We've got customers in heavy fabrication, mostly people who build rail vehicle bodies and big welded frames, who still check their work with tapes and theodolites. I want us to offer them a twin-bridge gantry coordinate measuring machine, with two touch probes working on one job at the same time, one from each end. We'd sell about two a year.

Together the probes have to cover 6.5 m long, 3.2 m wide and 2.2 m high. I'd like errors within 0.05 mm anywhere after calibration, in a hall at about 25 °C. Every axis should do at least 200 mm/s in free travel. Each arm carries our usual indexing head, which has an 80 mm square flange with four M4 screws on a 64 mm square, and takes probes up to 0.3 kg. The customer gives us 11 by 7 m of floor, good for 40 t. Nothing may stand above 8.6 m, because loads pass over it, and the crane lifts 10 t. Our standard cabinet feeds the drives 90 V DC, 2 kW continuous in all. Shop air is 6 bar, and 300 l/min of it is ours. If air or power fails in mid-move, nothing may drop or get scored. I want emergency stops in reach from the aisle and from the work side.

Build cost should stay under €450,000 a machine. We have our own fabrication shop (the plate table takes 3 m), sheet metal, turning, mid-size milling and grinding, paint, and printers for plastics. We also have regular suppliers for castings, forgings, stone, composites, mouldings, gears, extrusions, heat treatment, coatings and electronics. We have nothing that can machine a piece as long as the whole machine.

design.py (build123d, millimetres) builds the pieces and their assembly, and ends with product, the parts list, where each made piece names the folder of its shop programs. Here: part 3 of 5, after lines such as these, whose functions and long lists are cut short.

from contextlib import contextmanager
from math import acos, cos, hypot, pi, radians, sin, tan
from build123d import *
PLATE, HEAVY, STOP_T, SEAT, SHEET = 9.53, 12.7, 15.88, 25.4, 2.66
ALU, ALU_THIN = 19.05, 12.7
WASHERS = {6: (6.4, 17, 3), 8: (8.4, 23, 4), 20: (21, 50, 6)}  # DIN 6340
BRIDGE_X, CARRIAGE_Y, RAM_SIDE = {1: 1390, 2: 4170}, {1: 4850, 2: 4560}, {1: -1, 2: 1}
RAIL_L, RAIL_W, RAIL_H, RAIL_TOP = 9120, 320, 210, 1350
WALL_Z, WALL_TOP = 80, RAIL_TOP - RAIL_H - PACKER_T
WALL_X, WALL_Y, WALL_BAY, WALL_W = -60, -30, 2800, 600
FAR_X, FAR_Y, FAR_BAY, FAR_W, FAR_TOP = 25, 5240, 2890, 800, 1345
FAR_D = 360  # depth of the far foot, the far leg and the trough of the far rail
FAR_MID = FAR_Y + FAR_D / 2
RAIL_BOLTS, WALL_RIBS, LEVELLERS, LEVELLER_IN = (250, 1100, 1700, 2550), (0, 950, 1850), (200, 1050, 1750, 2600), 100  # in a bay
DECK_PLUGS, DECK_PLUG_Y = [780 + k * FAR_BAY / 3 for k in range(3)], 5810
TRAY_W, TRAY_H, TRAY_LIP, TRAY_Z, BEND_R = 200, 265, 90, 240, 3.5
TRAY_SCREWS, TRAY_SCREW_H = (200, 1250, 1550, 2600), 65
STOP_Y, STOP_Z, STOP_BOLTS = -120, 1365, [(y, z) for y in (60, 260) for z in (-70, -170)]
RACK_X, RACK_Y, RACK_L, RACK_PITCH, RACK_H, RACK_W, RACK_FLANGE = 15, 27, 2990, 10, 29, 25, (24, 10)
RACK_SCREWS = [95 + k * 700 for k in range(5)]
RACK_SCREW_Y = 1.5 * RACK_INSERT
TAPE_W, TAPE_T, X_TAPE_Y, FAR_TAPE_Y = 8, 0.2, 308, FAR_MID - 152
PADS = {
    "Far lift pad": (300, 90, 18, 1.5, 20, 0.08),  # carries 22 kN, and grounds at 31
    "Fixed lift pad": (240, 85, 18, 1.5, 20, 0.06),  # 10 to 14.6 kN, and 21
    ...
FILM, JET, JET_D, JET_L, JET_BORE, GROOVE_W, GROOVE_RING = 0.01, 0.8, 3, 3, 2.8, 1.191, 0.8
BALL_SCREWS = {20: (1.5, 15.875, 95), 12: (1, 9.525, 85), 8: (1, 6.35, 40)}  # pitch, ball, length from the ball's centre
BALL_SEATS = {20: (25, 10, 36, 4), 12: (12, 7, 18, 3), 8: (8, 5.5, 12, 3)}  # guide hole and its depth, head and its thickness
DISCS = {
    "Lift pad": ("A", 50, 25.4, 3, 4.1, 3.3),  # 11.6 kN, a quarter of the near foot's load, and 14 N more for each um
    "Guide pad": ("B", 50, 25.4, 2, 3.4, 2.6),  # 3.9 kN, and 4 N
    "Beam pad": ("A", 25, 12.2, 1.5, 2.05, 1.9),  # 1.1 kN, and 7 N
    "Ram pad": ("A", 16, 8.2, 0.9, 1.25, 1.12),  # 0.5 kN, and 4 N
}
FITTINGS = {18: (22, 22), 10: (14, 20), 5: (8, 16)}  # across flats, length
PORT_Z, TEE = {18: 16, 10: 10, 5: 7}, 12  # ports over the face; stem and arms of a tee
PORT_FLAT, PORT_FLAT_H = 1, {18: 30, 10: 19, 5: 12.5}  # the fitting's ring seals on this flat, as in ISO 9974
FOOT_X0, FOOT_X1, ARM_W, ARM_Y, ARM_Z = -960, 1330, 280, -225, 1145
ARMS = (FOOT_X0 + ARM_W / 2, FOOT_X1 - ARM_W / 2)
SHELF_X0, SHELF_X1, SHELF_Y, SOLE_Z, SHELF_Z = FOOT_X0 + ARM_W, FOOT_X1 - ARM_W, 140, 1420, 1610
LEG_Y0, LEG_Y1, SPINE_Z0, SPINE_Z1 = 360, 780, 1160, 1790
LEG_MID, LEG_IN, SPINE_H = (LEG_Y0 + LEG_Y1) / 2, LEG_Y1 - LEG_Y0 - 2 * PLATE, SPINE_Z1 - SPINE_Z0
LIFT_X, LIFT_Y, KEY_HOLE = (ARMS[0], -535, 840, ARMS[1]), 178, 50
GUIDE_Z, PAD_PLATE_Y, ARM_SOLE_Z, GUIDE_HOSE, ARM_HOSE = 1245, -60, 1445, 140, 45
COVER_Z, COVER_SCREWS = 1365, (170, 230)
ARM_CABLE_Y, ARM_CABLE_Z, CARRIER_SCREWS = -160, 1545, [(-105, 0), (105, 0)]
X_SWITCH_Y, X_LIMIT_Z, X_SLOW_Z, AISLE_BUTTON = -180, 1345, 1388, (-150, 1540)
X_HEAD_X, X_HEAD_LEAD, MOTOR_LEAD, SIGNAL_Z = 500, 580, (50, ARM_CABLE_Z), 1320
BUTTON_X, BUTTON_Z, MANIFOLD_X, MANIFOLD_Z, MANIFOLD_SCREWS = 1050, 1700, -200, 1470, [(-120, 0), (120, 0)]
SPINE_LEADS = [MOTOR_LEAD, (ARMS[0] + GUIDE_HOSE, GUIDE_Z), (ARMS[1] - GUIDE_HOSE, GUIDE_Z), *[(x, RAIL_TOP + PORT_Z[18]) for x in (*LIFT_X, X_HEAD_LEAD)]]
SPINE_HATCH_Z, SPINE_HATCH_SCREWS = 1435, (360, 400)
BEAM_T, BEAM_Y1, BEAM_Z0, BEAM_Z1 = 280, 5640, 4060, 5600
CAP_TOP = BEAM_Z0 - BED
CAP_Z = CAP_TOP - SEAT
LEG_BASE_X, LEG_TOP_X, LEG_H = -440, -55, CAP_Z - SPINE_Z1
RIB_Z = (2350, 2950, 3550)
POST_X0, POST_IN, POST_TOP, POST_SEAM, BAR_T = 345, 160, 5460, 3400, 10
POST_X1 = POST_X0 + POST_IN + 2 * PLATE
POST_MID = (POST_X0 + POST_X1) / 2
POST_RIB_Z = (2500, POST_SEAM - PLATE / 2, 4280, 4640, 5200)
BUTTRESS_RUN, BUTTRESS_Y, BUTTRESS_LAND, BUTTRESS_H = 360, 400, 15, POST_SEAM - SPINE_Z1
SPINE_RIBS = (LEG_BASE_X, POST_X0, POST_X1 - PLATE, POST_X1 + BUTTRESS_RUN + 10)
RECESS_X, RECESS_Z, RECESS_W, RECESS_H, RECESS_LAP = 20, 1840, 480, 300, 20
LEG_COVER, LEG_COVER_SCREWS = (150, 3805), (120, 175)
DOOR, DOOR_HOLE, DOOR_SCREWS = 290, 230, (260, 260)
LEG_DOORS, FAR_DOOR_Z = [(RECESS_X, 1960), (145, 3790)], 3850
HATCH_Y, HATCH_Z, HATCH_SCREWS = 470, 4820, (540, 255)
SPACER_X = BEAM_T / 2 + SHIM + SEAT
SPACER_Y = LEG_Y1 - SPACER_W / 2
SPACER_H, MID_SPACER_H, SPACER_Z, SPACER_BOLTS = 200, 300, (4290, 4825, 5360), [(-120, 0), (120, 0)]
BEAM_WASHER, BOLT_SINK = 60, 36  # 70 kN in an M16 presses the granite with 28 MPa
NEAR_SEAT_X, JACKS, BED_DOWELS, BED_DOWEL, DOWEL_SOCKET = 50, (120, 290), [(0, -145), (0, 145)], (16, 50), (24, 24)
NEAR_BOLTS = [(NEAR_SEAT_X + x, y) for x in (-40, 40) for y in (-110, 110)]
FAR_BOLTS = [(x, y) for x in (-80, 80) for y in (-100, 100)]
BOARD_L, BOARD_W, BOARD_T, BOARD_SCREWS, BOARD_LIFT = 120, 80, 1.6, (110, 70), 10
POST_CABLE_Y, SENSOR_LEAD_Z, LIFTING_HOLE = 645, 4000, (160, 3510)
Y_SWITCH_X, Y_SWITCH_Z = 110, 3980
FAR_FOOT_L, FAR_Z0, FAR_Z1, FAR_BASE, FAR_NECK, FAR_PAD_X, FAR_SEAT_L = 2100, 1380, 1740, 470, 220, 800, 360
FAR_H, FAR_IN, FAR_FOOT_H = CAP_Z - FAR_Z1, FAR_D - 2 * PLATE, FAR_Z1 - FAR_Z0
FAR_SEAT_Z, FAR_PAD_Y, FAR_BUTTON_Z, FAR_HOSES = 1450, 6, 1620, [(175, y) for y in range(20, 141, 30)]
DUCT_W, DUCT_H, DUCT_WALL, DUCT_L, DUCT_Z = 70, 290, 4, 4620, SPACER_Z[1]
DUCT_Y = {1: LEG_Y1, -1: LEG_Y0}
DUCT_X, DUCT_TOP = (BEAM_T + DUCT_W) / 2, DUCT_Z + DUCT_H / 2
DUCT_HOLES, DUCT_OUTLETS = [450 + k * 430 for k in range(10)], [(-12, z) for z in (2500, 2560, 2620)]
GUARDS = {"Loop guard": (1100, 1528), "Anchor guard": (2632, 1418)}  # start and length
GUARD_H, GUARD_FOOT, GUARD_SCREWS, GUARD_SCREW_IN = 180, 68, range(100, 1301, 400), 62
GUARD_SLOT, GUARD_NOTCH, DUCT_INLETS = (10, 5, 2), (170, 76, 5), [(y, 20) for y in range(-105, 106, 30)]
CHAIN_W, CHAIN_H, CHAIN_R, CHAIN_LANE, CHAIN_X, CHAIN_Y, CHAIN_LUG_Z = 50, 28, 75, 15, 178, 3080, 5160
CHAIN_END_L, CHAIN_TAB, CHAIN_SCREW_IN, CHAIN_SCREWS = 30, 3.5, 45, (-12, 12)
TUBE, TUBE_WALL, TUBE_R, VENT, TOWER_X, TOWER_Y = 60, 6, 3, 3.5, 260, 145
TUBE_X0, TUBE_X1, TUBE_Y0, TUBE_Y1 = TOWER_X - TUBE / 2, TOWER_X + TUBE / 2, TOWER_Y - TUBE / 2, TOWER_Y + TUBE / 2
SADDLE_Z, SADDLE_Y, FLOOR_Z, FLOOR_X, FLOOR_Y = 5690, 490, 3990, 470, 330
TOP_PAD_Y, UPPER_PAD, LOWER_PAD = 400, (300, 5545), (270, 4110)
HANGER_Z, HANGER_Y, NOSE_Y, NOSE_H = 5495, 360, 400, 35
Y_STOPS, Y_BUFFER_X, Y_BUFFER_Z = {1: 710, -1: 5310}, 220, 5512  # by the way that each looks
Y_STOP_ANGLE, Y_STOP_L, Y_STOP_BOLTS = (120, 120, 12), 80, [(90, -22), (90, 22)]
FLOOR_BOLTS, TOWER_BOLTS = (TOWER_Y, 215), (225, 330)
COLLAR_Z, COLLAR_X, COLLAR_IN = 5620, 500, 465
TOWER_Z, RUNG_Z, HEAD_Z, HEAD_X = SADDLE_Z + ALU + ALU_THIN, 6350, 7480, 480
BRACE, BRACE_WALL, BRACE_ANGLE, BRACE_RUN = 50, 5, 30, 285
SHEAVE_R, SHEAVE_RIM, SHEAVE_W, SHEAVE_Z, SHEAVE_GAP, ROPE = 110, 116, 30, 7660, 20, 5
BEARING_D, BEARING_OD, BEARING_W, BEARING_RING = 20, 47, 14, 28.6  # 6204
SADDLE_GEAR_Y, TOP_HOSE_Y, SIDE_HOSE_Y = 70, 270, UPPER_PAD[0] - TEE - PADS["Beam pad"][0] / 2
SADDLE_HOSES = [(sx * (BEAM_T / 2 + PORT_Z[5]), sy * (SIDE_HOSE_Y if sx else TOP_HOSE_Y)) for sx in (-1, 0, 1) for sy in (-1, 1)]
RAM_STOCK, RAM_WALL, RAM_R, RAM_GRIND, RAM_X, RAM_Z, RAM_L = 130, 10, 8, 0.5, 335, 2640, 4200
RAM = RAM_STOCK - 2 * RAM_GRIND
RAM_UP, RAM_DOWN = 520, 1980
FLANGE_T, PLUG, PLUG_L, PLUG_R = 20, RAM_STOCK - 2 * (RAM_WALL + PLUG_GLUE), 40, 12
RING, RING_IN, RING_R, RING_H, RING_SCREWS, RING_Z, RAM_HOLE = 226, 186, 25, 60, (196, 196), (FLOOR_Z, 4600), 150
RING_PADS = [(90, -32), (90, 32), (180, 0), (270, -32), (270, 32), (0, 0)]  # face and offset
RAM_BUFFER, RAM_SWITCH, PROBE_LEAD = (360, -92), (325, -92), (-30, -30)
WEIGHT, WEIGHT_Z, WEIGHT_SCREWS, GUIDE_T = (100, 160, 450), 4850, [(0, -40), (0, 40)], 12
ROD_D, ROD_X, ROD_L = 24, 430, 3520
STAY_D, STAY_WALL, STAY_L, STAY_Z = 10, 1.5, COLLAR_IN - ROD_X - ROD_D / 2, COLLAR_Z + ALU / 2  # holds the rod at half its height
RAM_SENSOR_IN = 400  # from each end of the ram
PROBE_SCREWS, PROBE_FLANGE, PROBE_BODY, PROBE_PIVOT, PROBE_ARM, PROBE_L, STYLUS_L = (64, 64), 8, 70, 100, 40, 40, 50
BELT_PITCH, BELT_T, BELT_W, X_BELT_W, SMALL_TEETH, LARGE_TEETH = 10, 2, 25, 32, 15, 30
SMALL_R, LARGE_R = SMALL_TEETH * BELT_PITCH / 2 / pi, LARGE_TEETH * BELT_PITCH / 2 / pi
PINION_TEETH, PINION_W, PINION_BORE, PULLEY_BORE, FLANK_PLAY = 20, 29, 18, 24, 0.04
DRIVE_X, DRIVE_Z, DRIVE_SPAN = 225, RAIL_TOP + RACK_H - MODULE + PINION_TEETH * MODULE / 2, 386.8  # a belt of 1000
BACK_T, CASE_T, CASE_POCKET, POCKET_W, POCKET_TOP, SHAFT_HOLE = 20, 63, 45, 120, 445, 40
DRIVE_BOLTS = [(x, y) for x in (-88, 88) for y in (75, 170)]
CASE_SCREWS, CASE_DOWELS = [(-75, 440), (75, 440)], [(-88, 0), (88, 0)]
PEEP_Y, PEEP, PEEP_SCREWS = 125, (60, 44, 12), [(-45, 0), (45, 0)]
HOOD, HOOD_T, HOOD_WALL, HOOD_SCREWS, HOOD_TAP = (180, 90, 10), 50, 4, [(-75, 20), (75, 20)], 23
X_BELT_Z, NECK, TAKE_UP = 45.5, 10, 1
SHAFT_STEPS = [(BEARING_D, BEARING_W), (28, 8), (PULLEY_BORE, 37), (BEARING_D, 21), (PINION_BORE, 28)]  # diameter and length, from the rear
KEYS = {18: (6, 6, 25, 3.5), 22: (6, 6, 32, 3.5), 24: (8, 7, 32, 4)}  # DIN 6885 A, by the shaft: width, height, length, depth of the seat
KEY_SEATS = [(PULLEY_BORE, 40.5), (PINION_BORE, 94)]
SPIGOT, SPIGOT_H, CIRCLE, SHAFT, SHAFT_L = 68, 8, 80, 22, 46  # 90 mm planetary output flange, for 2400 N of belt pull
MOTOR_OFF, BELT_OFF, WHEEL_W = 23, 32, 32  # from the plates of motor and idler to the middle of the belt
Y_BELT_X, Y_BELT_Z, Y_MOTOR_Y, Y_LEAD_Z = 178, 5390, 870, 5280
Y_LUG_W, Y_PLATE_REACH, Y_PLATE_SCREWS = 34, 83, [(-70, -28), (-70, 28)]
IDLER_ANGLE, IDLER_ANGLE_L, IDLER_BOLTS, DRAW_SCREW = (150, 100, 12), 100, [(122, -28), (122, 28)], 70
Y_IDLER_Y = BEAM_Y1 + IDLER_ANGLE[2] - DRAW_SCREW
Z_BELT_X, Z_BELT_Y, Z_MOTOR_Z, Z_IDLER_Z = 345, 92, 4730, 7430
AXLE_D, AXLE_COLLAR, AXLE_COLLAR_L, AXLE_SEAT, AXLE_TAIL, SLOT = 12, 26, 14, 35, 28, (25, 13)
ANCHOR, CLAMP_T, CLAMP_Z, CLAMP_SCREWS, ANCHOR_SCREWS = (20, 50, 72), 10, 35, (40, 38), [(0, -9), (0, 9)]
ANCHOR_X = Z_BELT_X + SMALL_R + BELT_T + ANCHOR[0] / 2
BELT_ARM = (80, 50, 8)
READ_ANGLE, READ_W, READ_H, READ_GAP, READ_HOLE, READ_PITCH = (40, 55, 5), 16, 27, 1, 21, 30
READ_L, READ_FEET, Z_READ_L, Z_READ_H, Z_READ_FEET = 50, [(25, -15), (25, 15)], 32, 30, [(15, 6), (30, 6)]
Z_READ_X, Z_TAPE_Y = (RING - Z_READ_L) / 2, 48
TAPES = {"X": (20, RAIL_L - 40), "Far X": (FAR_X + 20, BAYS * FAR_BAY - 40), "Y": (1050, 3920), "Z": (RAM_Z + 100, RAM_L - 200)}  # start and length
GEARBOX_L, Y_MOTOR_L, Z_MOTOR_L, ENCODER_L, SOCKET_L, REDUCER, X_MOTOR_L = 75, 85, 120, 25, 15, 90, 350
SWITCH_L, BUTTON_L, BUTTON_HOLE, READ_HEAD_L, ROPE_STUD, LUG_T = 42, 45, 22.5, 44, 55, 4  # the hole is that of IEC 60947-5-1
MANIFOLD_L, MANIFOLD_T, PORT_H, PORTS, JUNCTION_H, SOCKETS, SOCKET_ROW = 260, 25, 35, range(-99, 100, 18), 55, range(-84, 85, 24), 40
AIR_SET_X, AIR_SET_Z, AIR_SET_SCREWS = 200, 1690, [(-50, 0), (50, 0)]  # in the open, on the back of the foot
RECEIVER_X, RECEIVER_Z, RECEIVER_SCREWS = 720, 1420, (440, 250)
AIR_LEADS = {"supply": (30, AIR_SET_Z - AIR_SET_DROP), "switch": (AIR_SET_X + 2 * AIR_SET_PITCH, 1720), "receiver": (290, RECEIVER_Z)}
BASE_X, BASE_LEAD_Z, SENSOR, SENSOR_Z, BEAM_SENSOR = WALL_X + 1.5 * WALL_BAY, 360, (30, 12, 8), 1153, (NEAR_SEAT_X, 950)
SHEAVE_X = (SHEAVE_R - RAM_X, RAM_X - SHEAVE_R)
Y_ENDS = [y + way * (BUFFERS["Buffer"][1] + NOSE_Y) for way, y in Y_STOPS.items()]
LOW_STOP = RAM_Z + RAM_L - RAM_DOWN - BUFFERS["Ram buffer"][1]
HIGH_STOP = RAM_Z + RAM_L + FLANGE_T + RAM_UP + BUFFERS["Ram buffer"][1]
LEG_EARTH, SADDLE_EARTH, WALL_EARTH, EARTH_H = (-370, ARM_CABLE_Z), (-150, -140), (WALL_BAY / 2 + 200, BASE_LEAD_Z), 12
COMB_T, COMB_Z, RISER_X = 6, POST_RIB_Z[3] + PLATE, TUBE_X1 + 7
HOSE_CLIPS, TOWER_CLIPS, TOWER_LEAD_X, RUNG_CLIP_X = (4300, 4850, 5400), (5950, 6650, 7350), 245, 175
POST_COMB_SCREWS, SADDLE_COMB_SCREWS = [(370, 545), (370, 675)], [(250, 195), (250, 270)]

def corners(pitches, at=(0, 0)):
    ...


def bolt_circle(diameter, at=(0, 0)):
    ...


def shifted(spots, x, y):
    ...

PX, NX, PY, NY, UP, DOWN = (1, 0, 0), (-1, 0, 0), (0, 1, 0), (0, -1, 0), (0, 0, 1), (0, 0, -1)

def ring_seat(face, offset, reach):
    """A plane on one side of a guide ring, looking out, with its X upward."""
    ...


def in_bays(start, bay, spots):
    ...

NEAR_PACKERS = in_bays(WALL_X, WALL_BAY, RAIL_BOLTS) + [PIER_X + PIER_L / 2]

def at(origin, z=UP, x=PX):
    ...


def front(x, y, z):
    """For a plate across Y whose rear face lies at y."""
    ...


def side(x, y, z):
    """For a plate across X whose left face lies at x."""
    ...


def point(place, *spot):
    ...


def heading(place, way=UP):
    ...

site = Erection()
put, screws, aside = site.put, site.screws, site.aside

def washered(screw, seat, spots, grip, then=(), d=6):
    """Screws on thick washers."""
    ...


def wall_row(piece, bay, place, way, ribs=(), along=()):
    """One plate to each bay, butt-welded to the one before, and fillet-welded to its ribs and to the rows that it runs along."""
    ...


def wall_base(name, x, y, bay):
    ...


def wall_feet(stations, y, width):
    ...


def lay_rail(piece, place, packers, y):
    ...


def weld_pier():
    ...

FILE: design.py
def erect_guideways():
    with aside("near wall"):
        soles, ribs = wall_base("Wall", WALL_X, WALL_Y, WALL_BAY)
        tops = wall_row("Wall top", WALL_BAY, Pos(WALL_X, WALL_Y, WALL_TOP - SEAT), UP, ribs)
        wall_row("Wall face", WALL_BAY, front(WALL_X, WALL_Y + HEAVY, WALL_Z), NY, ribs, (soles, tops))
        wall_row("Wall back", WALL_BAY, front(WALL_X, WALL_Y + WALL_W, WALL_Z), PY, along=(soles, tops))
        feet = wall_feet(in_bays(WALL_X, WALL_BAY, LEVELLERS), WALL_Y, WALL_W)
    with aside("pier", UP, 1500):
        feet += weld_pier()
    with aside("far wall", UP, 1500):
        soles, ribs = wall_base("Far wall", FAR_X, FAR_Y, FAR_BAY)
        seats = wall_row("Far wall seat", FAR_BAY, Pos(FAR_X, FAR_Y, WALL_TOP - SEAT), NY, ribs)
        risers = wall_row("Far wall riser", FAR_BAY, front(FAR_X, FAR_Y + FAR_D, WALL_TOP), NY, along=[seats])
        decks = wall_row("Far wall deck", FAR_BAY, Pos(FAR_X, FAR_Y, FAR_TOP - HEAVY), UP, ribs, [risers])
        for deck, start in zip(decks, in_bays(FAR_X, FAR_BAY, [0])):
            put("Deck boss", [Pos(start + x, DECK_PLUG_Y, FAR_TOP - HEAVY - STOP_T) for x in DECK_PLUGS], PY, 300, weld=[deck])
        wall_row("Far wall face", FAR_BAY, front(FAR_X, FAR_Y + HEAVY, WALL_Z), NY, ribs, (soles, seats))
        wall_row("Far wall back", FAR_BAY, front(FAR_X, FAR_Y + FAR_W, WALL_Z), PY, along=(soles, decks))
        feet += wall_feet(in_bays(FAR_X, FAR_BAY, LEVELLERS), FAR_Y, FAR_W)
    put("Eye bolt plug", [Pos(x, DECK_PLUG_Y, FAR_TOP) for x in in_bays(FAR_X, FAR_BAY, DECK_PLUGS)], UP)
    rail = lay_rail("Near rail", Pos(0, 0, RAIL_TOP), NEAR_PACKERS, RAIL_W / 2)
    far_rail = lay_rail("Far rail", Pos(FAR_X, FAR_MID, RAIL_TOP), in_bays(FAR_X, FAR_BAY, RAIL_BOLTS), FAR_MID)
    for x in in_bays(RACK_X, RACK_L, [0]):
        put("Rack", Pos(x, RACK_Y, RAIL_TOP), UP)
        screws("Cap screw M8x25", Pos(x, RACK_SCREW_Y, RAIL_TOP), [(u, 0) for u in RACK_SCREWS], RACK_FLANGE[1])
    put("X scale", Pos(TAPES["X"][0], X_TAPE_Y, RAIL_TOP), UP, glue=rail)
    put("Far X scale", Pos(TAPES["Far X"][0], FAR_TAPE_Y, RAIL_TOP), UP, glue=far_rail)
    put("Temperature sensor", at((BASE_X, RAIL_W, SENSOR_Z), PY), PY, glue=rail)
    put("Grommet", front(BASE_X, WALL_Y, BASE_LEAD_Z), NY, press=["Wall face-2"])
    put("Earth stud", front(WALL_X + WALL_BAY + WALL_EARTH[0], WALL_Y, WALL_EARTH[1]), NY)
    for k, x in enumerate(in_bays(WALL_X, WALL_BAY, [0])):
        lip = front(x, WALL_Y - SHEET, TRAY_Z + TRAY_SCREW_H)
        put("Feed tray" if k == 1 else "Cable tray", Pos(x, WALL_Y, TRAY_Z), NY, 250)
        screws("Cap screw M8x16", lip, [(u, 0) for u in (TRAY_SCREWS[::3] if k == 1 else TRAY_SCREWS)])
        if k == 1:
            put("Base connector", lip * Pos(WALL_BAY / 2, 0), UP, 300)
            screws("Cap screw M8x20", lip, [(u, 0) for u in TRAY_SCREWS[1:3]], LUG_T)
    buffers = []
    for plate, inner, way in ((-SEAT, 0, 1), (RAIL_L, RAIL_L, -1)):
        put("End stop", side(plate, 0, STOP_Z), (-way, 0, 0))
        screws("Cap screw M16x65", at((inner, 0, STOP_Z), (-way, 0, 0), PY), [(y, -way * z) for y, z in STOP_BOLTS], SEAT)
        buffers += put("Bridge buffer", at((inner, STOP_Y, STOP_Z), (way, 0, 0), PY), (way, 0, 0))
    return feet, buffers


SEAT_NAMES = {20: "Large ball seat", 12: "Middle ball seat", 8: "Small ball seat"}


def air_bearing(pad, seat, nut, nut_first=False, tee=False, sprung=False):
    """A pad on its ball screw. The seat lies on the way, with Z away from it and X toward the port; nut is the lock nut's height over the way. Gives the mouths of the fitting."""
    diameter, height, port, _, screw, groove = PADS[pad]
    length, head = BALL_SCREWS[screw][2], height + (DISCS[pad][5] if sprung else 0)
    ball = head + BALL_SEATS[screw][3]
    face, toward, away = seat * Pos(0, 0, FILM), heading(seat, DOWN), heading(seat)
    inlet = face * at((diameter / 2 - PORT_FLAT, 0, PORT_Z[port]), PX, PY)
    put(f"Pad screw M{screw}", face * Pos(0, 0, ball), toward, length)
    put(f"Lock nut M{screw}", seat * Pos(0, 0, nut), toward if nut_first else away, 40 if nut_first else 200 if pad in ("Fixed lift pad", "Lift pad") else ball + length - nut + 3)
    put(SEAT_NAMES[screw], face * Pos(0, 0, head), toward, 15)
    if sprung:
        put(f"{pad} spring", face * Pos(0, 0, height), toward, 15)
    put("Air jet", face * Pos(0, 0, groove), toward, 10, press=put(pad, face, toward, 15))  # flush with the floor of the grooves
    put("Tee" if tee else f"Fitting M{port}", inlet, heading(inlet), 20)
    site.flows.setdefault(pad, {"of": "air", "bar": 5.5, "in": point(site.frame * inlet, 0, 0, 3), "out": point(site.frame * face, 0, 0, 0.5)})
    return [point(inlet, arm, 0, TEE) for arm in (TEE, -TEE)] if tee else [point(inlet, 0, 0, FITTINGS[port][1])]


def read_head(bracket, seat, head, screw, feet):
    """The bracket's base lies on its XZ plane, and the head is screwed to the back of its upright."""
    put(bracket, seat, heading(seat, PY), 10)
    screws(screw, seat * at((0, 0, 0), PY), feet, READ_ANGLE[2])
    put("Read head", head, heading(seat, NX), 20)
    back = heading(seat, NX)
    put("Cap screw M3x20", [at(Vector(point(head, s * READ_PITCH / 2, 0, READ_HOLE)) + Vector(back) * READ_W / 2, back, UP) for s in (-1, 1)], back, 25)


def stop_button(panel, then=()):
    put("Stop button", panel, heading(panel))
    put("Button nut", panel * at((0, 0, -PLATE), DOWN), [heading(panel, (0, 0, -BUTTON_L)), *then], None)


def bed_dowels(cap, x, y):
    put("Beam dowel", [Pos(*spot, CAP_TOP - BED_DOWEL[1] / 2) for spot in shifted(BED_DOWELS, x, y)], UP, press=cap)


def leaning(x, y, z, run, rise):
    """For a slope plate that starts at that outer edge; its thickness lies toward the side that it leans to."""
    lean = 1 if run > 0 else -1
    return at((x, y, z), (lean * rise, 0, -lean * run), (run, 0, rise))


def weld_near_leg():
    middle, inside = (SPINE_Z0 + SPINE_Z1) / 2, LEG_Y0 + PLATE
    face = put("Spine front", front(0, inside, SPINE_Z0))
    put("Pad boss", [front(x, inside + SEAT, GUIDE_Z) for x in ARMS], PY, weld=face)
    floor = put("Spine floor", Pos(0, LEG_MID, SPINE_Z0), PY, weld=face)
    ribs = put("Spine rib", [side(x, LEG_MID, middle) for x in SPINE_RIBS], PY, 450, weld=face + floor)
    leg = put("Leg front", front(0, inside, SPINE_Z1), NY, weld=face)
    put("Recess panel", front(RECESS_X, inside + PLATE, RECESS_Z), PY, weld=face + leg)
    top = put("Spine top", Pos(0, LEG_MID, SPINE_Z1 - PLATE), PY, 450, weld=face + ribs)
    ends = put("Spine end", [side(x, LEG_MID, middle) for x in (FOOT_X0, FOOT_X1 - STOP_T)], PY, 450, weld=face + floor + top)
    back = put("Spine back", front(0, LEG_Y1, SPINE_Z0), PY, weld=floor + top + ends)

    sole = put("Shelf sole", Pos(0, 0, SOLE_Z), NY, weld=face)
    inner = put("Inner cheek", side(SHELF_X0 - PLATE, 0, ARM_Z), NY, 250, weld=face + sole)
    inner += put("Button cheek", side(SHELF_X1, 0, ARM_Z), NY, 250, weld=face + sole)
    outer = put("Outer cheek", [side(x, 0, ARM_Z) for x in (FOOT_X0, FOOT_X1 - PLATE)], NY, 600, weld=face)
    notch = put("Notch cheek", [side(x, SHELF_Y + PLATE, SOLE_Z + SEAT) for x in (-PLATE, POST_X0)], NY, 250, weld=face + sole)
    put("Drive bracket", front(DRIVE_X, SHELF_Y + SEAT, DRIVE_Z), NY, weld=sole + notch[1:])
    for k, (hand, edge) in enumerate((("Left", 0), ("Right", POST_X0))):
        cheeks = [inner[k], outer[k]]
        arm = put("Arm sole", Pos(ARMS[k], 0, ARM_SOLE_Z), NY, 600, weld=cheeks + face)
        put("Pad plate", front(ARMS[k], PAD_PLATE_Y, GUIDE_Z), NY, 200, weld=cheeks + arm)
        put("Bracket floor", Pos(ARMS[k], ARM_CABLE_Y, ARM_Z), DOWN, weld=cheeks)
        nose = put("Bracket front", front(ARMS[k], ARM_Y + PLATE, ARM_Z), NY, weld=cheeks)
        fascia = put(f"{hand} shelf front", front(edge, SHELF_Y + PLATE, SOLE_Z + SEAT), UP, 200, weld=sole + [inner[k], notch[k]])
        shelf = put(f"{hand} shelf top", Pos(edge, 0, SHELF_Z - PLATE), NY, 600, weld=cheeks + face + nose + fascia)

    post = put("Post side", side(POST_X0, 0, SHELF_Z), PX, weld=top + shelf + leg)
    upper = put("Post inner plate", side(POST_X0, 0, POST_SEAM), PX, weld=post)
    between = (SHELF_Y + LEG_Y1) / 2
    bars = put("Post front", Pos(POST_MID, SHELF_Y + BAR_T / 2, SHELF_Z), NY, weld=post + upper + shelf)
    bars += put("Post back", Pos(POST_MID, LEG_Y1 - BAR_T / 2, SPINE_Z1), PY, weld=post + upper + top)
    put("Post rib", [Pos(POST_MID, between, z) for z in POST_RIB_Z], PX, 200, weld=bars)
    lid = put("Post cap", Pos(POST_MID, between, POST_TOP - PLATE), UP, weld=bars + upper)
    flank = put("Post side", side(POST_X1 - PLATE, 0, SHELF_Z), PX, weld=bars + top + shelf)
    put("Post outer plate", side(POST_X1 - PLATE, 0, POST_SEAM), PX, weld=bars + flank + lid)
    webs = put("Buttress side", [front(POST_X1, y, SPINE_Z1) for y in (BUTTRESS_Y + PLATE, LEG_Y1)], PX, weld=flank)
    site.join("weld", webs[:1], top)
    site.join("weld", webs[1:], back)
    put("Buttress slope", leaning(POST_X1 + BUTTRESS_RUN, (BUTTRESS_Y + LEG_Y1) / 2, SPINE_Z1, BUTTRESS_LAND - BUTTRESS_RUN, BUTTRESS_H), PX, weld=webs)

    for height, z in zip(("Low", "Middle", "High"), RIB_Z):
        put(f"{height} leg rib", Pos(POST_X0, LEG_MID, z), PY, 450, weld=leg + (post if z < POST_SEAM else upper))
    slope = put("Leg slope", leaning(LEG_BASE_X, LEG_MID, SPINE_Z1, LEG_TOP_X - LEG_BASE_X, LEG_H), NX, weld=leg)
    leg += put("Leg back", front(0, LEG_Y1, SPINE_Z1), PY, weld=back + slope + post + upper)
    cap = put("Leg cap", Pos(0, LEG_MID, CAP_Z), NX, 450, weld=leg + upper)
    for name, z in zip(("Spacer", "Middle spacer", "Spacer"), SPACER_Z):
        box = put(f"{name} box", side(SPACER_X, SPACER_Y, z), NX, weld=upper)
        put(f"{name} plate", side(SPACER_X - SEAT, SPACER_Y, z), NX, weld=box)
    put("Y motor lug", side(Y_BELT_X + MOTOR_OFF - HEAVY, Y_MOTOR_Y, Y_BELT_Z), PY, weld=box)
    bed_dowels(cap, NEAR_SEAT_X, LEG_MID)
    return outer, ends


def weld_far_leg():
    face = put("Far foot front", front(0, FAR_Y + PLATE, FAR_Z0))
    top = put("Far foot top", Pos(0, FAR_MID, FAR_Z1 - PLATE), PY, weld=face)
    put("Far head lug", Pos(0, FAR_TAPE_Y, SOLE_Z), PY, weld=face)
    seats = []
    for x in (-FAR_PAD_X, FAR_PAD_X):
        ribs = put("Far foot rib", [side(x + u, FAR_MID, SOLE_Z) for u in (-FAR_SEAT_L / 2 - PLATE, FAR_SEAT_L / 2)], PY, 400, weld=face + top)
        seats += put("Far pad seat", Pos(x, FAR_MID, FAR_SEAT_Z), PY, 400, weld=face + ribs)
    ends = put("Far foot end", [side(x, FAR_MID, FAR_Z0) for x in (-FAR_FOOT_L / 2, FAR_FOOT_L / 2 - PLATE)], PY, 400, weld=face + top)
    back = put("Far foot back", front(0, FAR_Y + FAR_D, FAR_Z0), PY, weld=top + ends + seats)
    leg = put("Far leg front", front(0, FAR_Y + PLATE, FAR_Z1), UP, weld=face)
    for height, z in zip(("Low", "Middle", "High"), RIB_Z):
        put(f"{height} far rib", Pos(0, FAR_MID, z), PY, weld=leg)
    slopes = put("Far leg slope", [leaning(s * FAR_BASE, FAR_MID, FAR_Z1, s * (FAR_NECK - FAR_BASE), FAR_H) for s in (-1, 1)], PY, 400, weld=leg)
    leg += put("Far leg back", front(0, FAR_Y + FAR_D, FAR_Z1), PY, weld=back + slopes)
    cap = put("Far leg cap", Pos(0, FAR_MID, CAP_Z), UP, weld=leg)
    put("Grommet", [Pos(x, FAR_MID + y, CAP_TOP) for x, y in FAR_HOSES], UP, press=cap)
    bed_dowels(cap, 0, FAR_MID)


def bearing(place, inner_body, outer_body, way):
    rings = [site.copy("Bearing inner ring", place, inner_body), site.copy("Bearing outer ring", place, outer_body)]
    site.step(rings, way, 60)
    return rings


def motor_pulley(piece, seat, body):
    pulley = put(piece, seat, heading(seat), 36, body)
    put("Set screw, thread lock", seat * at((-SHAFT / 2 - 8, 0, 0), NX, PY), heading(seat, NX), 45, body)
    return pulley


def belt(piece, place):
    name = site.copy(piece, place)
    site.step([name], in_place="wound")  # an endless belt, slipped over its slackened pulleys
    return name

def fit_x_drive(n):
    pinion_body, motor_body = f"x pinion {n}", f"x motor {n}"
    axle = front(DRIVE_X, SHELF_Y, DRIVE_Z)
    flange, shaft_end = axle * Pos(0, DRIVE_SPAN, NECK), axle * Pos(0, 0, BACK_T - BEARING_W)
    with aside(f"X drive {n}", [(0, 0, 60), (0, -450, 0)], None):
        back = put("Drive back", axle)
        unit = [site.copy("X reducer", flange), site.copy("X output", flange, motor_body), site.copy("X motor", flange * at((-REDUCER / 2, 0, -NECK - REDUCER / 2), NX, UP))]
        site.step(unit, PY, 80)
        washered("Button screw M6x20", flange, bolt_circle(CIRCLE), BACK_T - NECK)
        small = motor_pulley("X motor pulley", flange * Pos(0, 0, X_BELT_Z - NECK), motor_body)
        put("Dowel", [axle * Pos(*spot, BACK_T - 10) for spot in CASE_DOWELS], NY, press=back)
        rear = bearing(shaft_end, pinion_body, site.body, NY)
        shaft = put("Pinion shaft", shaft_end, NY, body=pinion_body, press=rear[:1])
        keys = [shaft_end * at((d / 2 - KEYS[d][3], 0, z), PX, UP) for d, z in KEY_SEATS]
        put("Pulley key", keys[0], PX, body=pinion_body)
        large = put("Shaft pulley", axle * Pos(0, 0, X_BELT_Z), NY, 100, pinion_body, press=shaft)
        strap = belt("X belt", axle * Pos(0, 0, X_BELT_Z) * Rot(0, 0, 90))
        site.join("press", shaft, bearing(axle * Pos(0, 0, BACK_T + CASE_POCKET), pinion_body, site.body, NY)[:1])
        put("Drive case", axle * Pos(0, 0, BACK_T), NY, 110)
        screws("Cap screw M8x80", axle, CASE_SCREWS, BACK_T + CASE_T)
        peep = axle * Pos(0, PEEP_Y, BACK_T + CASE_T)
        put("Belt window cover", peep, NY)
        screws("Button screw M4x8", peep, PEEP_SCREWS, SHEET)
        put("Key", keys[1], PX, body=pinion_body)
        hub = shaft_end * Pos(0, 0, sum(length for _, length in SHAFT_STEPS[:-1]))
        pinion = put("Pinion", hub, NY, body=pinion_body, press=shaft)
        put("Washer M8", hub * Pos(0, 0, PINION_W), NY, body=pinion_body)
        screws("Cap screw M8x16, thread lock", hub, grip=PINION_W + WASHERS[8][2], body=pinion_body)
    screws("Cap screw M10x100", axle, DRIVE_BOLTS, BACK_T + CASE_T)
    put("Pinion guard", axle * Pos(0, 0, BACK_T + CASE_T), NY)
    screws("Cap screw M6x70", axle, HOOD_SCREWS, BACK_T + CASE_T + HOOD_T)
    site.wheel(pinion_body, axle * Pos(0, 0, X_BELT_Z))
    site.wheel(motor_body, flange)
    rack = f"Rack-{int((BRIDGE_X[n] + DRIVE_X - RACK_X) // RACK_L) + 1}"
    site.couples += [
        {"follows": pinion_body, "drive": f"x{n}", "ratio": -360 / (PINION_TEETH * RACK_PITCH), "between": pinion + [rack], "unit": True},
        {"follows": motor_body, "drive": pinion_body, "between": small + large, "belt": strap},
    ]
    # 21.6 N m x 2 x 0.96 at a pinion radius of 31.8; at its peak it stops the bridge from full speed in 145
    site.drives.append({"joint": f"x{n}", "by": unit[:2], "rated": 1300, "peak": 2000, "speed": 250, "brake": False})


def fit_gearmotor(axis, n, plate):
    """plate: the face of the motor plate that looks toward the belt, with Z toward the belt."""
    body, flange = f"{axis.lower()} motor {n}", plate * Pos(0, 0, -HEAVY)
    unit = [site.copy(f"{axis} gearmotor", flange), site.copy(f"{axis} output", flange, body)]
    site.step(unit, heading(plate, DOWN), 80)
    screws("Cap screw M6x25", plate, bolt_circle(CIRCLE))
    site.wheel(body, flange)
    return unit, motor_pulley(f"{axis} motor pulley", plate * Pos(0, 0, MOTOR_OFF), body)


def fit_idler(axis, n, plate, draw):
    """plate as for the gearmotor, with X toward the draw screw's head, which bears that far away."""
    body, middle, out = f"{axis.lower()} idler {n}", plate * Pos(0, 0, BELT_OFF), heading(plate)
    put("Idler axle", plate, out, 35)
    wheel = site.copy(f"{axis} idler", middle, body)
    site.step([site.copy(f"{axis} idler hub", middle), wheel], out, 40)
    end = plate * Pos(0, 0, 2 * BELT_OFF - AXLE_COLLAR_L)
    put("Washer M6", end, out, 10)
    screws("Cap screw M6x12", end, grip=WASHERS[6][2])
    screws(f"Cap screw M6x{DRAW_SCREW}", plate * at((draw, 0, AXLE_COLLAR_L / 2), PX, PY))
    put("Nut M12", plate * at((0, 0, -(IDLER_ANGLE[2] if axis == "Y" else ALU_THIN)), DOWN), heading(plate, DOWN), 20)
    site.wheel(body, middle)
    return [wheel]


def belt_drive(axis, n, unit, pulley, idler, strap, clamp, **rating):
    name = axis.lower()
    teeth = LARGE_TEETH if axis == "Y" else SMALL_TEETH
    site.couples += [
        {"follows": f"{name} motor {n}", "drive": f"{name}{n}", "ratio": 360 / (teeth * BELT_PITCH), "between": pulley + clamp, "belt": strap},
        {"follows": f"{name} idler {n}", "drive": f"{name} motor {n}", "between": idler + pulley, "belt": strap},
    ]
    site.drives.append({"joint": f"{name}{n}", "by": unit, "speed": 300, **rating})


def chain_end(place):
    put("Chain end", place, heading(place), 40)
    screws("Cap screw M4x12", place, [(CHAIN_SCREW_IN, y) for y in CHAIN_SCREWS], CHAIN_TAB)


def fit_chain_trough(place, duct):
    put("Grommet", [place * front(x, -DUCT_H / 2, z) for x, z in DUCT_OUTLETS], UP, press=duct)
    for name, (start, _) in GUARDS.items():
        guard = at((DUCT_X + DUCT_W / 2, start, DUCT_TOP), UP, PY)
        put(name, guard, UP)
        screws("Button screw M4x8", guard, [(y, GUARD_SCREW_IN) for y in GUARD_SCREWS], SHEET)
    chain_end(at((CHAIN_X, CHAIN_Y, DUCT_TOP + SHEET), UP, PY))


def erect_bridge(n):
    site.on(f"bridge {n}", Pos(BRIDGE_X[n], 0, 0))
    mouths, inside = {}, LEG_Y0 + PLATE
    with aside(f"near leg {n}", UP, 400):
        cheeks, ends = weld_near_leg()
        put("Grommet", [front(x, LEG_Y0, z) for x, z in SPINE_LEADS], NY, press=[f"Spine front-{n}"])
        for k, x in enumerate(ARMS):
            put("Grommet", at((x, -PORT_Z[10], ARM_SOLE_Z), DOWN), DOWN, press=[f"Arm sole-{2 * n - 1 + k}"])
        for x, inward in zip(ARMS, (PX, NX)):
            mouths["front", x] = air_bearing("Fixed guide pad", at((x, 0, GUIDE_Z), NY, UP), SEAT - PAD_PLATE_Y)
            mouths["rear", x] = air_bearing("Guide pad", at((x, RAIL_W, GUIDE_Z), PY, inward), inside + SEAT - RAIL_W, sprung=True)
        for x in LIFT_X:
            pad, sole = ("Fixed lift pad", ARM_SOLE_Z) if x in ARMS else ("Lift pad", SOLE_Z)
            mouths["lift", x] = air_bearing(pad, at((x, LIFT_Y, RAIL_TOP), UP, PY), sole + SEAT - RAIL_TOP, sprung=x not in ARMS)
        read_head("Read head bracket", at((X_HEAD_X, X_TAPE_Y + READ_W / 2, SOLE_Z), NX, PY), Pos(X_HEAD_X, X_TAPE_Y, RAIL_TOP + READ_GAP), "Cap screw M6x16", READ_FEET)
        for x, way in ((FOOT_X0, NX), (FOOT_X1, PX)):
            put("Limit switch", at((x, X_SWITCH_Y, X_LIMIT_Z), way, PY), way)
            put("Slow-down switch", at((x, X_SWITCH_Y, X_SLOW_Z), way, PY), way)
        for piece, seat, screw, grip in (("Junction box", POWER_BOX, "Cap screw M6x12", LUG_T), ("Manifold", LEG_MANIFOLD, "Cap screw M6x35", MANIFOLD_T), ("Signal box", SIGNAL_BOX, "Cap screw M6x12", LUG_T)):
            put(piece, seat, PY, 450)
            screws(screw, seat, MANIFOLD_SCREWS, grip, then=[(0, 450, 0)])
        put("Air set", AIR_SET, PY)
        screws("Cap screw M6x12", AIR_SET, AIR_SET_SCREWS, LUG_T)
        put("Air receiver", RECEIVER, PY)
        screws("Cap screw M8x16", RECEIVER, corners(RECEIVER_SCREWS), LUG_T)
        put("Grommet", [at((x, LEG_Y1, z), PY) for x, z in AIR_LEADS.values()], PY, press=[f"Spine back-{n}"])
        stop_button(at((BUTTON_X, LEG_Y1, BUTTON_Z), PY))
        stop_button(at((SHELF_X1, *AISLE_BUTTON), NX, PY), then=[(85, 0, -100), (0, -150, 0)])
        to_hatch = [(0, 0, 120), (0, -100, 0), (300, 0, 0)]
        put("Post comb", Pos(0, 0, COMB_Z), to_hatch, None)
        washered("Button screw M6x16", Pos(0, 0, COMB_Z), POST_COMB_SCREWS, COMB_T, to_hatch)
        put("Board spacer", [BOARD * Pos(*spot, -BOARD_LIFT) for spot in corners(BOARD_SCREWS)], PX, 200)
        put("Interlock board", BOARD, PX, 200)
        screws("Cap screw M3x6", BOARD, corners(BOARD_SCREWS), BOARD_T)
        put("Limit switch", at((Y_SWITCH_X, LEG_Y1, Y_SWITCH_Z), PY), PY)
        put("Earth stud", at((LEG_EARTH[0], inside, LEG_EARTH[1]), PY), [(0, 150, 0), (100, 0, 0), (0, 350, 0)], None)
        put("Grommet", at((BEAM_SENSOR[0], LEG_Y1, SENSOR_LEAD_Z), PY), PY, press=[f"Leg back-{n}"])
        put("Grommet", at((POST_MID, LEG_Y1, Y_LEAD_Z), PY), PY, press=[f"Post back-{n}"])
        put("Grommet", [at((SPACER_X + out, LEG_Y1, DUCT_Z + height), PY) for height, out in DUCT_INLETS], PY, press=[f"Middle spacer box-{n}"])
        carrier = at((ARMS[2 - n], ARM_CABLE_Y, ARM_Z), UP, (RAM_SIDE[n], 0, 0))
        put("Carrier end", carrier, DOWN)
        screws("Cap screw M8x12", carrier * at((0, 0, 0), DOWN), CARRIER_SCREWS, LUG_T)
    with aside(f"far leg {n}", UP, 400):
        weld_far_leg()
        for x, inward in ((-FAR_PAD_X, PX), (FAR_PAD_X, NX)):
            mouths["far", x] = air_bearing("Far lift pad", at((x, FAR_MID + FAR_PAD_Y, RAIL_TOP), UP, inward), FAR_SEAT_Z + SEAT - RAIL_TOP)
        read_head("Read head bracket", at((0, FAR_TAPE_Y + READ_W / 2, SOLE_Z), NX, PY), Pos(0, FAR_TAPE_Y, RAIL_TOP + READ_GAP), "Cap screw M6x16", READ_FEET)
        stop_button(at((0, FAR_Y + FAR_D, FAR_BUTTON_Z), PY))
        put("Limit switch", front(Y_SWITCH_X, FAR_Y, Y_SWITCH_Z), NY)

    with aside(f"beam {n}", UP, 1600):
        beam = put("Crossbeam", Pos(0, LEG_Y0, BEAM_Z0))
        put("Y scale", at((0, TAPES["Y"][0], BEAM_Z0), DOWN, PY), DOWN, glue=beam)
        put("Temperature sensor", at((*BEAM_SENSOR, BEAM_Z0), DOWN, PY), DOWN, glue=beam)
    for piece, cap, y, way_out in (("Near beam bed", "Leg cap", LEG_MID, [(0, 0, -200), (95, 0, 0)]), ("Far beam bed", "Far leg cap", FAR_MID, [(0, 0, -140)])):
        bed = [site.copy(piece, Pos(0, y, CAP_TOP))]
        site.step(bed, in_place="poured")
        site.join("glue", bed, [f"{cap}-{n}"])
        washered("Cap screw M20x70", at((0, y, CAP_TOP), DOWN), NEAR_BOLTS if y == LEG_MID else FAR_BOLTS, SEAT, [*way_out, (0, 450, 0)], 20)
    put("Spacer shim", [side(BEAM_T / 2, SPACER_Y, z) for z in SPACER_Z], NY, 450)
    sunk, bolts = at((BOLT_SINK - BEAM_T / 2, SPACER_Y, 0), NX, NY), [(u, z) for u, _ in SPACER_BOLTS for z in SPACER_Z]
    put("Beam washer", [sunk * Pos(*spot) for spot in bolts], NX)
    screws("Cap screw M16x280", sunk, bolts, HEAVY, then=[(-BOLT_SINK, 0, 0), (0, -1200, 0)])
    for s in (-1, 1):
        with aside(f"duct {n}.{s + 2}", [(0, 10, 0), (s * 500, 0, 0)], None):
            place = at((s * DUCT_X, DUCT_Y[s], DUCT_Z), PY, (s, 0, 0))
            duct = put("Beam duct", place)
            if s > 0:
                fit_chain_trough(place, duct)
        screws("Cap screw M10x20", at((s * BEAM_T / 2, DUCT_Y[s], DUCT_Z), (s, 0, 0), PY), [(y, 0) for y in DUCT_HOLES], DUCT_WALL)
    motor_seat = side(Y_BELT_X + MOTOR_OFF, Y_MOTOR_Y, Y_BELT_Z)
    with aside(f"Y drive {n}", PX, 400):
        put("Y motor plate", motor_seat)
        y_drive = fit_gearmotor("Y", n, at(motor_seat.position, NX, NY))
    screws("Cap screw M8x25", motor_seat, Y_PLATE_SCREWS, HEAVY)
    fit_x_drive(n)

    for hand, pads in (("Left", LIFT_X[:2]), ("Right", LIFT_X[2:])):
        put("Blanking plug", [Pos(x, LIFT_Y, SHELF_Z) for x in pads], UP, press=[f"{hand} shelf top-{n}"])
    for x in ARMS:
        put("Bracket cover", front(x, ARM_Y, COVER_Z), NY)
        screws("Button screw M6x12", front(x, ARM_Y, COVER_Z), corners(COVER_SCREWS), SHEET)
    for door in [at((x, LEG_Y1, z), PY) for x, z in LEG_DOORS] + [at((0, FAR_Y + FAR_D, FAR_DOOR_Z), PY)]:
        put("Door", door, PY)
        screws("Button screw M6x12", door, corners(DOOR_SCREWS), SHEET)
    hatch = front(LEG_COVER[0], LEG_Y0, LEG_COVER[1])
    put("Leg cover", hatch, NY)
    screws("Button screw M6x12", hatch, corners(LEG_COVER_SCREWS), SHEET)
    put("Spine cover", at((MANIFOLD_X, LEG_Y1, SPINE_HATCH_Z), PY), PY)
    screws("Button screw M6x12", at((MANIFOLD_X, LEG_Y1, SPINE_HATCH_Z), PY), corners(SPINE_HATCH_SCREWS), SHEET)
    put("Post cover", side(POST_X1, HATCH_Y, HATCH_Z), PX)
    screws("Cap screw M8x12", side(POST_X1, HATCH_Y, HATCH_Z), corners(HATCH_SCREWS), SHEET)
    return cheeks, ends, y_drive, mouths


POSTS = [(sx, sy) for sx in (-1, 1) for sy in (-1, 1)]  # the last two stand beside the ram


def ram_stop(z, way):
    buffer = put("Ram buffer", at((*RAM_BUFFER, z), way), way, 15)
    put("Limit switch", at((*RAM_SWITCH, z), way), way)
    return buffer


def weld_carriage(n):
    """Gives the hanger that meets the buffers."""
    saddle = put("Saddle", Pos(0, 0, SADDLE_Z))
    posts = put("Hanger post", [at((sx * TOWER_X, sy * TOWER_Y, FLOOR_Z + ALU), UP, (-sx, 0, 0)) for sx, sy in POSTS], DOWN, weld=saddle)
    for post, (sx, sy) in zip(posts, POSTS):
        put("Hanger foot", at((sx * TOWER_X, sy * TOWER_Y, FLOOR_Z), UP, (sy, 0, 0)), DOWN, weld=[post])
        put("Pad lug", at((sx * (TUBE_X0 - ALU / 2) - sy * ALU / 2, sy * TUBE_Y0, FLOOR_Z), (sy, 0, 0), (0, sy, 0)), (-sx, 0, 0), weld=[post])
    for sx, pair in ((-1, posts[:2]), (1, posts[2:])):
        hanger = put("Upper hanger", side(sx * (TUBE_X0 - ALU / 2) - ALU / 2, 0, HANGER_Z), (-sx, 0, 0), weld=saddle + pair)
        collar = put("Collar", at((sx * TUBE_X1, 0, COLLAR_Z), UP, (sx, 0, 0)), (sx, 0, 0), weld=pair)
        for sy, post in zip((-1, 1), pair):
            put("Collar gusset", at((sx * TUBE_X1, sy * (TUBE_Y1 - ALU_THIN / 2) + sx * ALU_THIN / 2, COLLAR_Z), (0, -sx, 0), (sx, 0, 0)), (0, sy, 0), weld=collar + [post])
        if sx == RAM_SIDE[n]:
            arm = at((sx * TUBE_X0, 0, Y_BELT_Z + LARGE_R + BELT_T), (0, sx, 0), (-sx, 0, 0))
            put("Belt arm", arm, (-sx, 0, 0), weld=pair)
            put("Chain lug", at((sx * CHAIN_X, sx * TOWER_Y, CHAIN_LUG_Z), UP, (sx, 0, 0)), (-sx, 0, 0), weld=[pair[sx > 0]])
            striker = hanger
    put("Guide shelf", Pos(RAM_X, 0, RING_Z[1] - ALU), PX, 100, weld=posts[2:])
    put("Z motor plate", front(Z_BELT_X, Z_BELT_Y + MOTOR_OFF + ALU_THIN, Z_MOTOR_Z), PX, weld=posts[3:])
    put("Stop lug", Pos(TUBE_X1, -TOWER_Y, LOW_STOP - ALU), PX, weld=posts[2:3])
    return striker


def fit_carriage_grips(n):
    s = RAM_SIDE[n]
    chain_end(at((s * CHAIN_X, s * (TOWER_Y - CHAIN_SCREW_IN), CHAIN_LUG_Z), DOWN, (0, s, 0)))
    put("Earth stud", Pos(*SADDLE_EARTH, SADDLE_Z + ALU), UP)
    put("Grommet", [Pos(*spot, SADDLE_Z + ALU) for spot in SADDLE_HOSES], UP, press=[f"Saddle-{n}"])
    for k, (sx, sy) in enumerate(POSTS, 4 * n - 3):
        put("Cable clip", [at((sx * TOWER_X, sy * TUBE_Y1, z), (0, sy, 0), UP) for z in HOSE_CLIPS], (0, sy, 0), glue=[f"Hanger post-{k}"])
        if sx > 0 or sx == sy == s:
            put("Saddle comb", at((0, 0, SADDLE_Z - COMB_T * (sx == sy)), (0, 0, sx * sy), (sx, 0, 0)), (sx, 0, 0), 100)
            washered("Button screw M6x16", at((0, 0, SADDLE_Z), DOWN), [(sx * x, -sy * y) for x, y in SADDLE_COMB_SCREWS], COMB_T)


def weld_tower(n):
    head = put("Head plate", Pos(0, 0, HEAD_Z))
    posts = put("Tower post", [at((sx * TOWER_X, sy * TOWER_Y, TOWER_Z), UP, (-sx, 0, 0)) for sx, sy in POSTS], DOWN, weld=head)
    rungs = []
    for k, sy in enumerate((-1, 1)):
        rungs += put("Rung", at((-TUBE_X0, sy * TOWER_Y, RUNG_Z), PX, UP), (0, sy, 0), 80, weld=posts[k::2])
    put("Cross rung", [at((sx * (TUBE_X0 - TUBE / 2 - 15), -TUBE_Y0, RUNG_Z), PY, UP) for sx in (-1, 1)], DOWN, 700, weld=rungs)
    lean = radians(BRACE_ANGLE)
    for post, (sx, sy) in zip(posts, POSTS):
        foot = put("Tower foot", at((sx * TOWER_X, sy * TOWER_Y, TOWER_Z - ALU_THIN), UP, (sy, 0, 0)), DOWN, weld=[post])
        put("Brace", at((sx * TOWER_X, sy * (TUBE_Y1 + BRACE_RUN), TOWER_Z), (0, -sy * sin(lean), cos(lean)), (0, -sy * cos(lean), -sin(lean))), (sx, 0, 0), 80, weld=foot + [post])
    put("Idler plate", front(Z_BELT_X, Z_BELT_Y + BELT_OFF + ALU_THIN, Z_IDLER_Z), PY, weld=head + posts[3:])
    put("Stop lug", Pos(TUBE_X1, -TOWER_Y, HIGH_STOP), PX, weld=posts[2:3])
    s = RAM_SIDE[n]
    put("Sheave cheek", [front(x, s * (SHEAVE_GAP + ALU / 2) + ALU / 2, SHEAVE_Z) for x in SHEAVE_X], UP, weld=head)


def fit_sheave(n, name, x):
    s = RAM_SIDE[n]
    cheek = at((x, s * SHEAVE_GAP, SHEAVE_Z), (0, -s, 0))
    out = heading(cheek)
    with aside(name, out):
        sheave = put("Sheave", cheek * Pos(0, 0, SHEAVE_GAP), body=name)
        seat = cheek * Pos(0, 0, SHEAVE_GAP - SHEAVE_W / 2)
        first = bearing(seat, site.body, name, heading(cheek, DOWN))
        pin = put("Sheave pin", cheek, heading(cheek, DOWN), press=first[:1])
        put("Support washer", seat * Pos(0, 0, BEARING_W), out, 20)
        second = bearing(seat * Pos(0, 0, SHEAVE_W - BEARING_W), site.body, name, out)
        site.join("press", pin, second[:1])
        site.join("press", sheave, [first[1], second[1]])
        put("Washer M8", seat * Pos(0, 0, SHEAVE_W), out, 10)
        screws("Cap screw M8x16", seat, grip=SHEAVE_W + WASHERS[8][2])
    put("Nut M12", cheek * at((0, 0, -ALU), DOWN), heading(cheek, DOWN), 20)
    site.wheel(name, front(x, 0, SHEAVE_Z))


def fit_plug(piece, end, tube):
    plug = put(piece, end, heading(end), glue=tube)
    for s in (-1, 1):
        screws("Button screw M6x16", end * at((s * RAM / 2, 0, -PLUG_L / 2), (s, 0, 0), PY))
    return plug


def fit_ram(n):
    body, top, foot = f"ram {n}", Pos(RAM_X, 0, RAM_Z + RAM_L), at((RAM_X, 0, RAM_Z), DOWN)
    carriage, site.body = site.body, body
    with aside(body, UP, 3300):
        tube = put("Ram", Pos(RAM_X, 0, RAM_Z + RAM_L / 2))
        for sensor, end in zip(RAM_SENSORS, (-1, 1)):
            put("Temperature sensor", sensor, [heading(sensor, (0, 0, 20)), (0, 0, end * (RAM_SENSOR_IN + 50))], None, glue=tube)
        cap = fit_plug("Ram cap", top, tube)
        s = RAM_SIDE[n]
        put("Z scale", at((RAM_X + s * RAM / 2, s * Z_TAPE_Y, TAPES["Z"][0]), (s, 0, 0), UP), (s, 0, 0), glue=tube)
        put("Belt anchor", Pos(ANCHOR_X, Z_BELT_Y, RAM_Z + RAM_L - ANCHOR[2]), PX)
        screws("Cap screw M6x30", top, shifted(ANCHOR_SCREWS, ANCHOR_X - RAM_X, Z_BELT_Y), FLANGE_T)
        put("Rope stud, thread lock", top * Pos(0, 0, FLANGE_T), UP)
        put("Cable gland", top * Pos(*PROBE_LEAD, FLANGE_T), UP)
    fit_plug("Ram nose", foot, tube)
    site.body = f"weight {n}"
    with aside(site.body, UP, 1300):
        put("Counterweight", Pos(-RAM_X, 0, WEIGHT_Z))
        for end in (at((-RAM_X, 0, WEIGHT_Z), DOWN), Pos(-RAM_X, 0, WEIGHT_Z + WEIGHT[2])):
            put("Weight guide", end, heading(end))
            put("Washer M8", [end * Pos(*spot, GUIDE_T) for spot in WEIGHT_SCREWS], heading(end))
            screws("Cap screw M8x25", end, WEIGHT_SCREWS, GUIDE_T + WASHERS[8][2])
        put("Rope stud, thread lock", end, UP)
    site.body = carriage
    site.joint(f"z{n}", "slide", body, Pos(RAM_X, 0, RING_Z[0]), range=[-RAM_DOWN, RAM_UP])
    site.joint(f"weight {n}", "slide", f"weight {n}", Pos(-ROD_X, 0, WEIGHT_Z), range=[-RAM_UP, RAM_DOWN])
    site.couples.append({"follows": f"weight {n}", "drive": f"z{n}", "ratio": -1, "cable": True})
    return cap


def fit_probe(n):
    nose, pivot = Pos(RAM_X, 0, RAM_Z - FLANGE_T), Pos(RAM_X, 0, RAM_Z - FLANGE_T - PROBE_PIVOT)
    ram, swivel, tilt = f"ram {n}", f"head swivel {n}", f"head tilt {n}"
    head = [site.copy("Head body", nose, ram), site.copy("Head swivel", pivot, swivel), site.copy("Head tilt", pivot, tilt)]
    site.step(head, DOWN)
    screws("Cap screw M4x16", nose * at((0, 0, 0), DOWN), corners(PROBE_SCREWS), PROBE_FLANGE, ram)
    put("Touch probe", pivot * Pos(0, 0, -PROBE_ARM), DOWN, body=tilt)
    stylus = put("Stylus", pivot * Pos(0, 0, -PROBE_ARM - PROBE_L), DOWN, body=tilt)
    site.joint(f"b{n}", "hinge", swivel, pivot, ram, range=[-180, 180])
    site.joint(f"a{n}", "hinge", tilt, pivot * front(0, 0, 0), swivel, range=[0, 105])
    site.drives += [{"joint": f"{axis}{n}", "by": pair, "rated": 0.45, "peak": 0.45, "speed": 45, "brake": True} for axis, pair in (("b", head[:2]), ("a", head[1:]))]
    site.tools.append({"on": stylus[0], "at": point(site.frame * pivot, 0, 0, -PROBE_ARM - PROBE_L - STYLUS_L), "payload_kg": 0.3})


def erect_carriage(n, y_drive):
    bridge, s, mouths = (site.body, site.frame), RAM_SIDE[n], {}
    carriage = (f"carriage {n}", at((BRIDGE_X[n], CARRIAGE_Y[n], 0), UP, (s, 0, 0)))
    travel = [y - CARRIAGE_Y[n] for y in Y_ENDS]
    site.joint(f"y{n}", "slide", carriage[0], at((0, CARRIAGE_Y[n], BEAM_Z1), PY), range=travel)
    site.on(*carriage)
    with aside(f"carriage frame {n}", [(0, 0, 120), (0, s * 1700, 0)], None):
        striker = weld_carriage(n)
        for sy in (-1, 1):
            mouths["top", sy] = air_bearing("Beam pad", at((0, sy * TOP_PAD_Y, BEAM_Z1), UP, (0, -sy, 0)), SADDLE_Z - BEAM_Z1 - 6, nut_first=True)
        for sx, sy in POSTS:
            for row, (y, z) in (("upper", UPPER_PAD), ("lower", LOWER_PAD)):
                mouths[row, sx, sy] = air_bearing("Beam pad", at((sx * BEAM_T / 2, sy * y, z), (sx, 0, 0), (0, -sy, 0)), TUBE_X0 - BEAM_T / 2, tee=row == "upper", sprung=sx < 0)
        for piece, seat, screw, grip in (("Manifold", SADDLE_MANIFOLD, "Cap screw M6x35", MANIFOLD_T), ("Junction box", JUNCTION, "Cap screw M6x16", LUG_T)):
            put(piece, seat, UP)
            screws(screw, seat, MANIFOLD_SCREWS, grip)
        z_buffers = ram_stop(LOW_STOP, UP)
        fit_carriage_grips(n)
    with aside(f"carriage floor {n}", DOWN, 100):
        floor = put("Carriage floor", Pos(0, 0, FLOOR_Z - ALU))
        put("Crush block", Pos(-RAM_X, 0, FLOOR_Z), UP, glue=floor)
        read_head("Read head bracket", front(READ_W / 2, 0, FLOOR_Z), at((0, 0, BEAM_Z0 - READ_GAP), DOWN, PY), "Cap screw M6x16", READ_FEET)
    screws("Cap screw M10x35", at((0, 0, FLOOR_Z), DOWN), [spot for y in FLOOR_BOLTS for spot in corners((2 * TOWER_X, 2 * y))], ALU)
    for k, z in enumerate(RING_Z):
        ring = at((RAM_X, 0, z), UP, (s, 0, 0))
        with aside(f"guide ring {n}.{k + 1}", PX, 300):
            put("Guide ring", ring)
            mouths["ring", k] = [air_bearing("Ram pad", ring * ring_seat(face, offset, RAM / 2).location, (RING - RAM) / 2, tee=face > 0, sprung=face >= 180) for face, offset in RING_PADS]
            if k == 0:
                head = ring * at((RAM / 2 + READ_GAP, Z_TAPE_Y, RING_H + Z_READ_H), PX, UP)
                read_head("Ram head bracket", ring * at((Z_READ_X, Z_TAPE_Y - READ_W / 2, RING_H), NX, NY), head, "Cap screw M4x12", Z_READ_FEET)
        screws("Cap screw M8x80", ring, corners(RING_SCREWS), RING_H, then=[(400, 0, 0)])
    z_drive = fit_gearmotor("Z", n, at((Z_BELT_X, Z_BELT_Y + MOTOR_OFF, Z_MOTOR_Z), NY, NX))
    cap = fit_ram(n)

    with aside(f"tower {n}", UP, 1400):
        weld_tower(n)
        for name, x in zip(("weight", "ram"), SHEAVE_X):
            fit_sheave(n, f"{name} sheave {n}", x)
        z_buffers += ram_stop(HIGH_STOP, DOWN)
        put("Cable clip", [at((TOWER_LEAD_X, -TUBE_Y0, z), PY, UP) for z in TOWER_CLIPS], PY, 20, glue=[f"Tower post-{4 * n - 1}"])
        put("Cable clip", at((RUNG_CLIP_X, -SADDLE_GEAR_Y, RUNG_Z - TUBE / 2), DOWN), DOWN, glue=[f"Cross rung-{2 * n}"])
        z_idler = fit_idler("Z", n, at((Z_BELT_X, Z_BELT_Y + BELT_OFF, Z_IDLER_Z), NY, UP), HEAD_Z + ALU - Z_IDLER_Z)
    screws("Cap screw M10x30", Pos(0, 0, TOWER_Z), [spot for y in TOWER_BOLTS for spot in corners((2 * TOWER_X, 2 * y))])
    put("Guide rod", Pos(-ROD_X, 0, FLOOR_Z), UP, ROD_L + 20)
    screws("Cap screw M10x35", at((-ROD_X, 0, FLOOR_Z), DOWN), grip=ALU)
    put("Rod stay", side(-COLLAR_IN, 0, STAY_Z), UP, 30)
    screws("Cap screw M6x70", at((-COLLAR_X, 0, STAY_Z), NX, PY))
    strap = belt("Z belt", at((Z_BELT_X, Z_BELT_Y, Z_MOTOR_Z), NY, UP))
    grip = at((Z_BELT_X + SMALL_R, Z_BELT_Y, RAM_Z + RAM_L - ANCHOR[2] + CLAMP_Z), PX, UP)
    clamp = put("Belt clamp", grip, PY, body=f"ram {n}")
    screws("Cap screw M5x30, thread lock", grip, corners(CLAMP_SCREWS), BELT_T + ANCHOR[0], f"ram {n}")
    belt_drive("Z", n, *z_drive, z_idler, strap, clamp, rated=480, peak=900, brake=True)  # 11.5 N m at a radius of 23.9
    fit_probe(n)

    site.on(*bridge)
    corner = at((Y_BELT_X + BELT_OFF + IDLER_ANGLE[2], BEAM_Y1 + IDLER_ANGLE[2], Y_BELT_Z), UP, NX)
    with aside(f"Y idler {n}", PX, 200):
        put("Idler bracket", corner)
        y_idler = fit_idler("Y", n, at((Y_BELT_X + BELT_OFF, Y_IDLER_Y, Y_BELT_Z), NX, PY), DRAW_SCREW)
    screws("Cap screw M10x30", corner * front(0, 0, 0), IDLER_BOLTS)
    strap = belt("Y belt", side(Y_BELT_X, Y_MOTOR_Y, Y_BELT_Z))
    grip = at((Y_BELT_X, CARRIAGE_Y[n], Y_BELT_Z + LARGE_R), UP, PY)
    clamp = put("Belt clamp", grip, NY, 400, carriage[0])
    screws("Cap screw M5x20, thread lock", grip, corners(CLAMP_SCREWS), BELT_T + BELT_ARM[2], carriage[0])
    belt_drive("Y", n, *y_drive, y_idler, strap, clamp, rated=240, peak=600, brake=False)  # the same at a radius of 47.7
    for end, (way, y) in zip(travel, Y_STOPS.items()):
        heel = at((BEAM_T / 2, y, Y_BUFFER_Z), (0, 0, way), (0, -way, 0))
        put("Carriage stop", heel, PX, 200)
        screws("Cap screw M10x30", heel * at((0, 0, 0), PY), Y_STOP_BOLTS, Y_STOP_ANGLE[2])
        buffer = put("Buffer", at((Y_BUFFER_X, y, Y_BUFFER_Z), (0, way, 0)), [(0, way * 12, 0), (200, 0, 0)], None)
        site.stops.append({"joint": f"y{n}", "at": end, "between": striker + buffer})
    site.stops += [{"joint": f"z{n}", "at": end, "between": cap + [buffer]} for end, buffer in zip((-RAM_DOWN, RAM_UP), z_buffers)]
    return bridge, carriage, mouths


SIGNAL_BOX, LEG_MANIFOLD, POWER_BOX = (at((MANIFOLD_X, LEG_Y0 + PLATE, z), PY) for z in (SIGNAL_Z, MANIFOLD_Z, ARM_CABLE_Z))
AIR_SET, RECEIVER = at((AIR_SET_X, LEG_Y1, AIR_SET_Z), PY, NX), at((RECEIVER_X, LEG_Y1, RECEIVER_Z), PY)
RAM_SENSORS = [at((RAM_X + RAM_STOCK / 2 - RAM_WALL, 0, RAM_Z + RAM_SENSOR_IN), NX, UP), at((RAM_X, RAM_STOCK / 2 - RAM_WALL, RAM_Z + RAM_L - RAM_SENSOR_IN), NY, UP)]
BOARD = side(POST_X0 + PLATE + BOARD_LIFT, HATCH_Y, HATCH_Z)
SADDLE_MANIFOLD, JUNCTION = Pos(0, SADDLE_GEAR_Y, SADDLE_Z + ALU), Pos(0, -SADDLE_GEAR_Y, SADDLE_Z + ALU)
